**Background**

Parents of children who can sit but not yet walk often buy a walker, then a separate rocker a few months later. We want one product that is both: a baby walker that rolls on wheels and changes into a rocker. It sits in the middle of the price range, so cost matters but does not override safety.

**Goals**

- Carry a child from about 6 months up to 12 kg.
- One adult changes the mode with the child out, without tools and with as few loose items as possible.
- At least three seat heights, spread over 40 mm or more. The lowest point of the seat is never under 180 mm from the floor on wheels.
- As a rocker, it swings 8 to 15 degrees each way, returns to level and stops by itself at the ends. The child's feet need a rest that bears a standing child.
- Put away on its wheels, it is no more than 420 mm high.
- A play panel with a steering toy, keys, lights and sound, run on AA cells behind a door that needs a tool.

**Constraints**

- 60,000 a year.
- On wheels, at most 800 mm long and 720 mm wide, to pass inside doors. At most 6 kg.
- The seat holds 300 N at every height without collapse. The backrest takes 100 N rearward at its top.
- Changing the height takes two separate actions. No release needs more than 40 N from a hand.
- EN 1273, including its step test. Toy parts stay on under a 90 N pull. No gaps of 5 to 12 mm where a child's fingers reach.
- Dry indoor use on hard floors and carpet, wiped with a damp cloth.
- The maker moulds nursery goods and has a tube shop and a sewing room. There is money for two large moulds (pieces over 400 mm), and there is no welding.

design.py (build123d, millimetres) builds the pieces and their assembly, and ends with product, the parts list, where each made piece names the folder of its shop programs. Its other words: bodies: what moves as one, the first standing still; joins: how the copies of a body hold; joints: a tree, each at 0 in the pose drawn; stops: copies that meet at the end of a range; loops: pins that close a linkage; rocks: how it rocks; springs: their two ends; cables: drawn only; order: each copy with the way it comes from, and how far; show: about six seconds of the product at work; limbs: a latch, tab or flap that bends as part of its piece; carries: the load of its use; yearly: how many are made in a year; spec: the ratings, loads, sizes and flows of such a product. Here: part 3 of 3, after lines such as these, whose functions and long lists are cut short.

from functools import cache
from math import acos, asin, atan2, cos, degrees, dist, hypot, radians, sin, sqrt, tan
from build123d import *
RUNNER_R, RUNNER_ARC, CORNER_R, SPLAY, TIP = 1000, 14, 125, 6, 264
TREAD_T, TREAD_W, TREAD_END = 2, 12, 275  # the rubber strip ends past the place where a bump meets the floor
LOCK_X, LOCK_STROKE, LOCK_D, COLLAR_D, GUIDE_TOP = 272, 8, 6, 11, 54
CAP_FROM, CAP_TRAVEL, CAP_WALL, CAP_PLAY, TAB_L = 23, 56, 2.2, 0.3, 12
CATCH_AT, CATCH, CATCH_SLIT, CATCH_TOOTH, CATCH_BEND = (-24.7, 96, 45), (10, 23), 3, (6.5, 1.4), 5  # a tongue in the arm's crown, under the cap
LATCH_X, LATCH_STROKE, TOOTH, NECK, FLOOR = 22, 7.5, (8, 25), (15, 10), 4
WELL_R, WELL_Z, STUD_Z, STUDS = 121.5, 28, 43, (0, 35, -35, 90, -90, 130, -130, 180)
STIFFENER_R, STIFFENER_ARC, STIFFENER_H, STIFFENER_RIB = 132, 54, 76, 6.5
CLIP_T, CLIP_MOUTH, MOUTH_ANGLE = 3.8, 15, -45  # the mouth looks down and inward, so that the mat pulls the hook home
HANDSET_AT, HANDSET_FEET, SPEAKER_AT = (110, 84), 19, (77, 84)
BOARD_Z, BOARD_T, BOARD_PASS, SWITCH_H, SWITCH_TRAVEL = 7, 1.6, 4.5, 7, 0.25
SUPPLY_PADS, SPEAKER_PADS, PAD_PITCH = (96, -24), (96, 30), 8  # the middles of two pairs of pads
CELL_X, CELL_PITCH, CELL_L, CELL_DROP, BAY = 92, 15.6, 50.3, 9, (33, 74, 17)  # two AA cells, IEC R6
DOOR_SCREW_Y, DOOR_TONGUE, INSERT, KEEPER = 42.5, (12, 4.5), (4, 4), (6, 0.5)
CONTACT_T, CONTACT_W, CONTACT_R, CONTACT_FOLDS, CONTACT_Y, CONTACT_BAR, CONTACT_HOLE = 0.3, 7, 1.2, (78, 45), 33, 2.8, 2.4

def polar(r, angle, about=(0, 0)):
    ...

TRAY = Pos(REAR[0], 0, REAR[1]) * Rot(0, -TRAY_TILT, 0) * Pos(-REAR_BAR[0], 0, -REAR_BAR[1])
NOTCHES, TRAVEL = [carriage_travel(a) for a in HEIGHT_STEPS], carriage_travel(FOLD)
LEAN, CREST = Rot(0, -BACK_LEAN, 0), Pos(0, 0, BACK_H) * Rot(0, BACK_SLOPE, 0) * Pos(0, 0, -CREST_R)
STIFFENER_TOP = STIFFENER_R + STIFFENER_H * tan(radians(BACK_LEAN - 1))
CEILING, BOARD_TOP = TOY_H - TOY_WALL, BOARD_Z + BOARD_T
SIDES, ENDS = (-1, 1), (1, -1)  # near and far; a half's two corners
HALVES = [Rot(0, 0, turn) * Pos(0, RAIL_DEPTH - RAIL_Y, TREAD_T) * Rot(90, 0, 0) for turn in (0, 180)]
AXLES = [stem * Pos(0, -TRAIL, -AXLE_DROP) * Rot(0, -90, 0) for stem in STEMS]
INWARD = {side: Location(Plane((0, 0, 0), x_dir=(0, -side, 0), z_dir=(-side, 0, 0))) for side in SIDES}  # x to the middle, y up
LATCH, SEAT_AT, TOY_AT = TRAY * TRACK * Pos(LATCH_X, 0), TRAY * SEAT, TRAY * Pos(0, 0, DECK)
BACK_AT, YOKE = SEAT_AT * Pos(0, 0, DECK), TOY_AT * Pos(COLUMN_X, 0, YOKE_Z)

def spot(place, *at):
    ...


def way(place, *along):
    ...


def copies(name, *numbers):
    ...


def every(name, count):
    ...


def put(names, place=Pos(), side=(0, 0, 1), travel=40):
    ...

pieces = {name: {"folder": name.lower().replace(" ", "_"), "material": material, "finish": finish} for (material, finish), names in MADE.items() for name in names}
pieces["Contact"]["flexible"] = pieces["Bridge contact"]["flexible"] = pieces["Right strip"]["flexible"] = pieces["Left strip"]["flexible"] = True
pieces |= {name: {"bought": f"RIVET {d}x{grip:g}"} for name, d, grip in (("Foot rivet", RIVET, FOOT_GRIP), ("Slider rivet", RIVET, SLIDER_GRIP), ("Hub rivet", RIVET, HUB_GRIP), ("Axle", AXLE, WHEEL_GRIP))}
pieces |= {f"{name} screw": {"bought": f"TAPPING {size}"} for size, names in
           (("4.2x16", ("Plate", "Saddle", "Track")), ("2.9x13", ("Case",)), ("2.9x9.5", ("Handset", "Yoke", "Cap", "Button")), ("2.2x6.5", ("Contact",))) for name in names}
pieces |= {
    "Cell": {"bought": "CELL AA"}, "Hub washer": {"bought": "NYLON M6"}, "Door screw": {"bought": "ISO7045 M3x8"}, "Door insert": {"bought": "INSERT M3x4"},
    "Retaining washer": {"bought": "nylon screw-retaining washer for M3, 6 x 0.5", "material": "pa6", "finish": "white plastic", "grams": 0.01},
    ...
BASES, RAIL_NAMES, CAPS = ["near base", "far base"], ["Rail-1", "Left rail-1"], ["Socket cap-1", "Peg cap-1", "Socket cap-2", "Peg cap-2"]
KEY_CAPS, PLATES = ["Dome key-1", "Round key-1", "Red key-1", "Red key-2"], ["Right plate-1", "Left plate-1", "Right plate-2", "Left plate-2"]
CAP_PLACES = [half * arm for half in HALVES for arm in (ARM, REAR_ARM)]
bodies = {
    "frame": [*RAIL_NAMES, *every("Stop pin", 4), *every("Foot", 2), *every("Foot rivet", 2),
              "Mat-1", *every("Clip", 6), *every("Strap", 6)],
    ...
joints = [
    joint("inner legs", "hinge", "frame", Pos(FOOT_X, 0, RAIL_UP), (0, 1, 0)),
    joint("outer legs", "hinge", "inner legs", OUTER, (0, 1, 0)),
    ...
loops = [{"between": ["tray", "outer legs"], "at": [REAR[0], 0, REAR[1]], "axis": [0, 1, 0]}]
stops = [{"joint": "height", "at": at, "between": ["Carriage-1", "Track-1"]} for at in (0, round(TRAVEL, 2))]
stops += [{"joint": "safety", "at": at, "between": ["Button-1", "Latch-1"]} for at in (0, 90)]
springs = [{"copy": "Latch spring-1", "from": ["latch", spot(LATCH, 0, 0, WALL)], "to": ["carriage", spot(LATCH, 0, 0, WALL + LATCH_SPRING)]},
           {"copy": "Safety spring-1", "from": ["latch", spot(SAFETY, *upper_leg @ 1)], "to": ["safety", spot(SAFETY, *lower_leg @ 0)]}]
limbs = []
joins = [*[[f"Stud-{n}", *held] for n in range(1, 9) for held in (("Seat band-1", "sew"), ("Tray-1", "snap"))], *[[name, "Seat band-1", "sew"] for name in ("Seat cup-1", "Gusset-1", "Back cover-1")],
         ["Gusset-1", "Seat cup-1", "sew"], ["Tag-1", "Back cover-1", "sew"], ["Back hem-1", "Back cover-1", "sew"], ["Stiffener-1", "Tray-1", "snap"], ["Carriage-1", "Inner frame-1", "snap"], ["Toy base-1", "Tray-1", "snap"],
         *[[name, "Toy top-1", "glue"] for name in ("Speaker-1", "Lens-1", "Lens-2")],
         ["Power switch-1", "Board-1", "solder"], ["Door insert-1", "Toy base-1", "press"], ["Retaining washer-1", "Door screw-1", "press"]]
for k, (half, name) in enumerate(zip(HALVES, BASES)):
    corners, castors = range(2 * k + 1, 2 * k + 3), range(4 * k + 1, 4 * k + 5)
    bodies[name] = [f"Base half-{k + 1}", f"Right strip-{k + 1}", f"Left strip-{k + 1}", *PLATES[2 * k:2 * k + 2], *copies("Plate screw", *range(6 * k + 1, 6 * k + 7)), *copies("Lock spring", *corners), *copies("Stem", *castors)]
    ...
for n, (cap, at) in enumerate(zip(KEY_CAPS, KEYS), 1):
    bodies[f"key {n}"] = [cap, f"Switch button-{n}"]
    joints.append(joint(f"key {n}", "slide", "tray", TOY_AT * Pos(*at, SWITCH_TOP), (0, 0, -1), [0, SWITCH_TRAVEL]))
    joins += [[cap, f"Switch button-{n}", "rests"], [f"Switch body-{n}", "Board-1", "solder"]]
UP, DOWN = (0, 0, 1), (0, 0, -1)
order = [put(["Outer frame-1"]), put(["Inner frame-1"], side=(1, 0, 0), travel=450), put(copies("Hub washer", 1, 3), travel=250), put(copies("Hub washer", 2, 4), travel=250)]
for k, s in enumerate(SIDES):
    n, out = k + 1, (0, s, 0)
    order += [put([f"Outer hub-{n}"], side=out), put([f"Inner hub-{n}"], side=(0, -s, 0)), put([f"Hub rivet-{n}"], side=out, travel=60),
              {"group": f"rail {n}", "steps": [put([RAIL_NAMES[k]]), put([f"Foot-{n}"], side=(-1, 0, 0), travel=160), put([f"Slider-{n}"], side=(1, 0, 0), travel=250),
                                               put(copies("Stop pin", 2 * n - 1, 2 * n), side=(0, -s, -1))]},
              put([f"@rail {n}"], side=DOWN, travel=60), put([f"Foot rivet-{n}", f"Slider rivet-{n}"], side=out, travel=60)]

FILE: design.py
for k, half in enumerate(HALVES):
    corners = (2 * k + 1, 2 * k + 2)
    order += [{"group": BASES[k], "steps": [put([f"Base half-{k + 1}"]), put([f"Right strip-{k + 1}"], half, (0.14, -1, 0)), put([f"Left strip-{k + 1}"], half, (-0.14, -1, 0)), put(copies("Lock spring", *corners), half, DOWN, 60), put(copies("Lock pin", *corners), half, DOWN, 70),
                                            put(copies("Knob", *corners), half), *[put([CAPS[n - 1]], CAP_PLACES[n - 1], (0, 1, 0), 120) for n in corners]]},
              put([f"@{BASES[k]}"], half, travel=70), put(PLATES[2 * k:2 * k + 2], half, DOWN), put(copies("Plate screw", *range(6 * k + 1, 6 * k + 7)), half, DOWN)]
    for n in range(4 * k + 1, 4 * k + 5):
        axle = AXLES[n - 1]
        order += [{"group": f"castor {n}", "steps": [put([f"Castor body-{n}"]), put([f"Wheel-{2 * n - 1}"], axle), put([f"Wheel-{2 * n}"], axle, DOWN), put([f"Axle-{n}"], axle),
                                                     put([f"Stem-{n}"], half, DOWN, 100)]}, put([f"@castor {n}"], half, DOWN)]
order += [
    put(["Carriage-1"], TRAY), put(["Tray-1"], TRAY, travel=80),
    *[put(names, TRAY, DOWN) for names in (every("Saddle", 2), every("Saddle screw", 4), ["Latch spring-1"], ["Latch-1"], ["Track-1"], every("Track screw", 4),
                                           ["Safety spring-1"], ["Button-1"], ["Button washer-1"], ["Button screw-1"])],
    {"group": "backrest", "steps": [put(["Back pad-1"]), put(["Stiffener-1"], TRAY * LEAN, DOWN, 100), put(["Back cover-1"], TRAY * LEAN, UP, 130), put(["Back hem-1"], TRAY, DOWN), put(["Tag-1"], TRAY)]},
    {"group": "seat", "steps": [put(["Seat band-1"]), put(["Seat cup-1"], TRAY, DOWN), put(["Gusset-1"], TRAY, DOWN, 130),
                                *[put([f"Stud-{n}"], TRAY, (*polar(1, a), 0)) for n, a in enumerate(STUDS, 1)], put(["@backrest"], TRAY, travel=60)]},
    put(["@seat"], TRAY, travel=160),
    {"group": "yoke", "steps": [put(["Yoke bottom-1"]), put(["Yoke top-1"], TRAY), put(every("Yoke screw", 2), TRAY, DOWN)]},
    {"group": "board", "steps": [put(["Board-1"]), *[put([f"Switch body-{n}", f"Switch button-{n}"], TRAY) for n in range(1, 5)], put(["Power switch-1", "Power lever-1"], TRAY)]},
    {"group": "toy", "steps": [put(["Toy top-1"]), put(["@yoke", "Handset-1"], TRAY, travel=60), put(["Yoke cap-1"], TRAY),
                               *[put(names, TRAY, DOWN, 80) for names in (["Cap screw-1", *every("Handset screw", 2), *every("Lens", 2), "Speaker-1", *KEY_CAPS], ["@board"], ["Toy base-1"], every("Case screw", 6), ["Door insert-1"],
                                                                          [*every("Contact", 2), "Bridge contact-1"], every("Contact screw", 3), every("Cell", 2), ["Retaining washer-1"])],
                               {"put": ["Door-1"], "path": [way(TRAY, 0, DOOR_TONGUE[1] + 0.5, 0), way(TRAY, 0, 0, -40)]}, put(["Door screw-1"], TRAY, DOWN)]},
    put(["@toy"], TRAY, travel=60),
    put(["Mat-1"], side=(1, 0, 0), travel=600), *[put(copies("Clip", *range(3 * k + 1, 3 * k + 4)), INWARD[s], (*polar(-1, MOUTH_ANGLE), 0), 25) for k, s in enumerate(SIDES)],
    {"put": every("Strap", 6), "in_place": "threaded"},
]
wire = lambda colour, *points: {"d": 1, "finish": f"{colour} plastic", "through": [["tray", spot(TOY_AT, *p), way(TOY_AT, *along)] for p, along in points]}
cables = []
for s, colour in zip(SIDES, ("black", "red")):
    pad = s * PAD_PITCH / 2
    cables += [wire(colour, ((CELL_X + s * CELL_PITCH / 2, CONTACT_BAR - CONTACT_Y, -CONTACT_T - 0.5), (-s, 0, 0)), ((CELL_X + s, -CONTACT_Y, 1), UP), ((SUPPLY_PADS[0] + pad, SUPPLY_PADS[1], BOARD_Z), UP)),
               wire(colour, ((SPEAKER_PADS[0] + pad, SPEAKER_PADS[1], BOARD_TOP), UP), ((SPEAKER_AT[0] + pad, SPEAKER_AT[1] - 25, 11), (0, 1, 0)), ((SPEAKER_AT[0] + pad, SPEAKER_AT[1] - 8, CEILING - 4.1), UP))]
four = lambda name, value: {f"{name} {n}": value for n in range(1, 5)}
product = {
    "name": "Baby walker and rocker", "yearly": 60000, "pieces": pieces, "bodies": bodies, "joins": joins, "joints": joints, "loops": loops, "stops": stops, "springs": springs, "limbs": limbs, "cables": cables, "order": order,
    "rocks": {"axis": [0, 1, 0], "centre": [0, 0, RUNNER_R + TREAD_T], "range": [-9, 9]},  # only with both base halves turned up
    "carries": [{"on": ["Seat cup-1", "Gusset-1"], "newtons": 120}, {"on": ["Mat-1"], "newtons": 120}],
    "spec": {"size": [700, None, 547], "grams": 5060, "volts": 3,
             "loads": [{"on": "Seat cup-1", "newtons": 300, "way": [0, 0, -1]}, {"on": "Stiffener-1", "newtons": 100, "way": [-1, 0, 0], "at": spot(BACK_AT, -STIFFENER_TOP, 0, STIFFENER_H)}]},
    "show": [{"move": {"rock": 8, "yoke": 60, "key 1": SWITCH_TRAVEL}, "seconds": 0.8}, {"light": True, "seconds": 0.2}, {"move": {"rock": -8, "yoke": -60, "key 1": 0}, "seconds": 1},
             {"move": {"rock": 0, "yoke": 0, "safety": 90}, "seconds": 0.6}, {"move": {"latch": LATCH_STROKE, **four("knob", LOCK_STROKE)}, "seconds": 0.3},
             {"move": {"near base": 90, "far base": 90, "height": round(NOTCHES[2], 2)}, "seconds": 1.6}, {"move": {"latch": 0, **four("knob", 0), **four("catch", CATCH_BEND)}, "seconds": 0.3},
             {"move": {"safety": 0, **four("cap", CAP_TRAVEL)}, "seconds": 0.8}, {"move": four("catch", 0), "seconds": 0.2}],
}
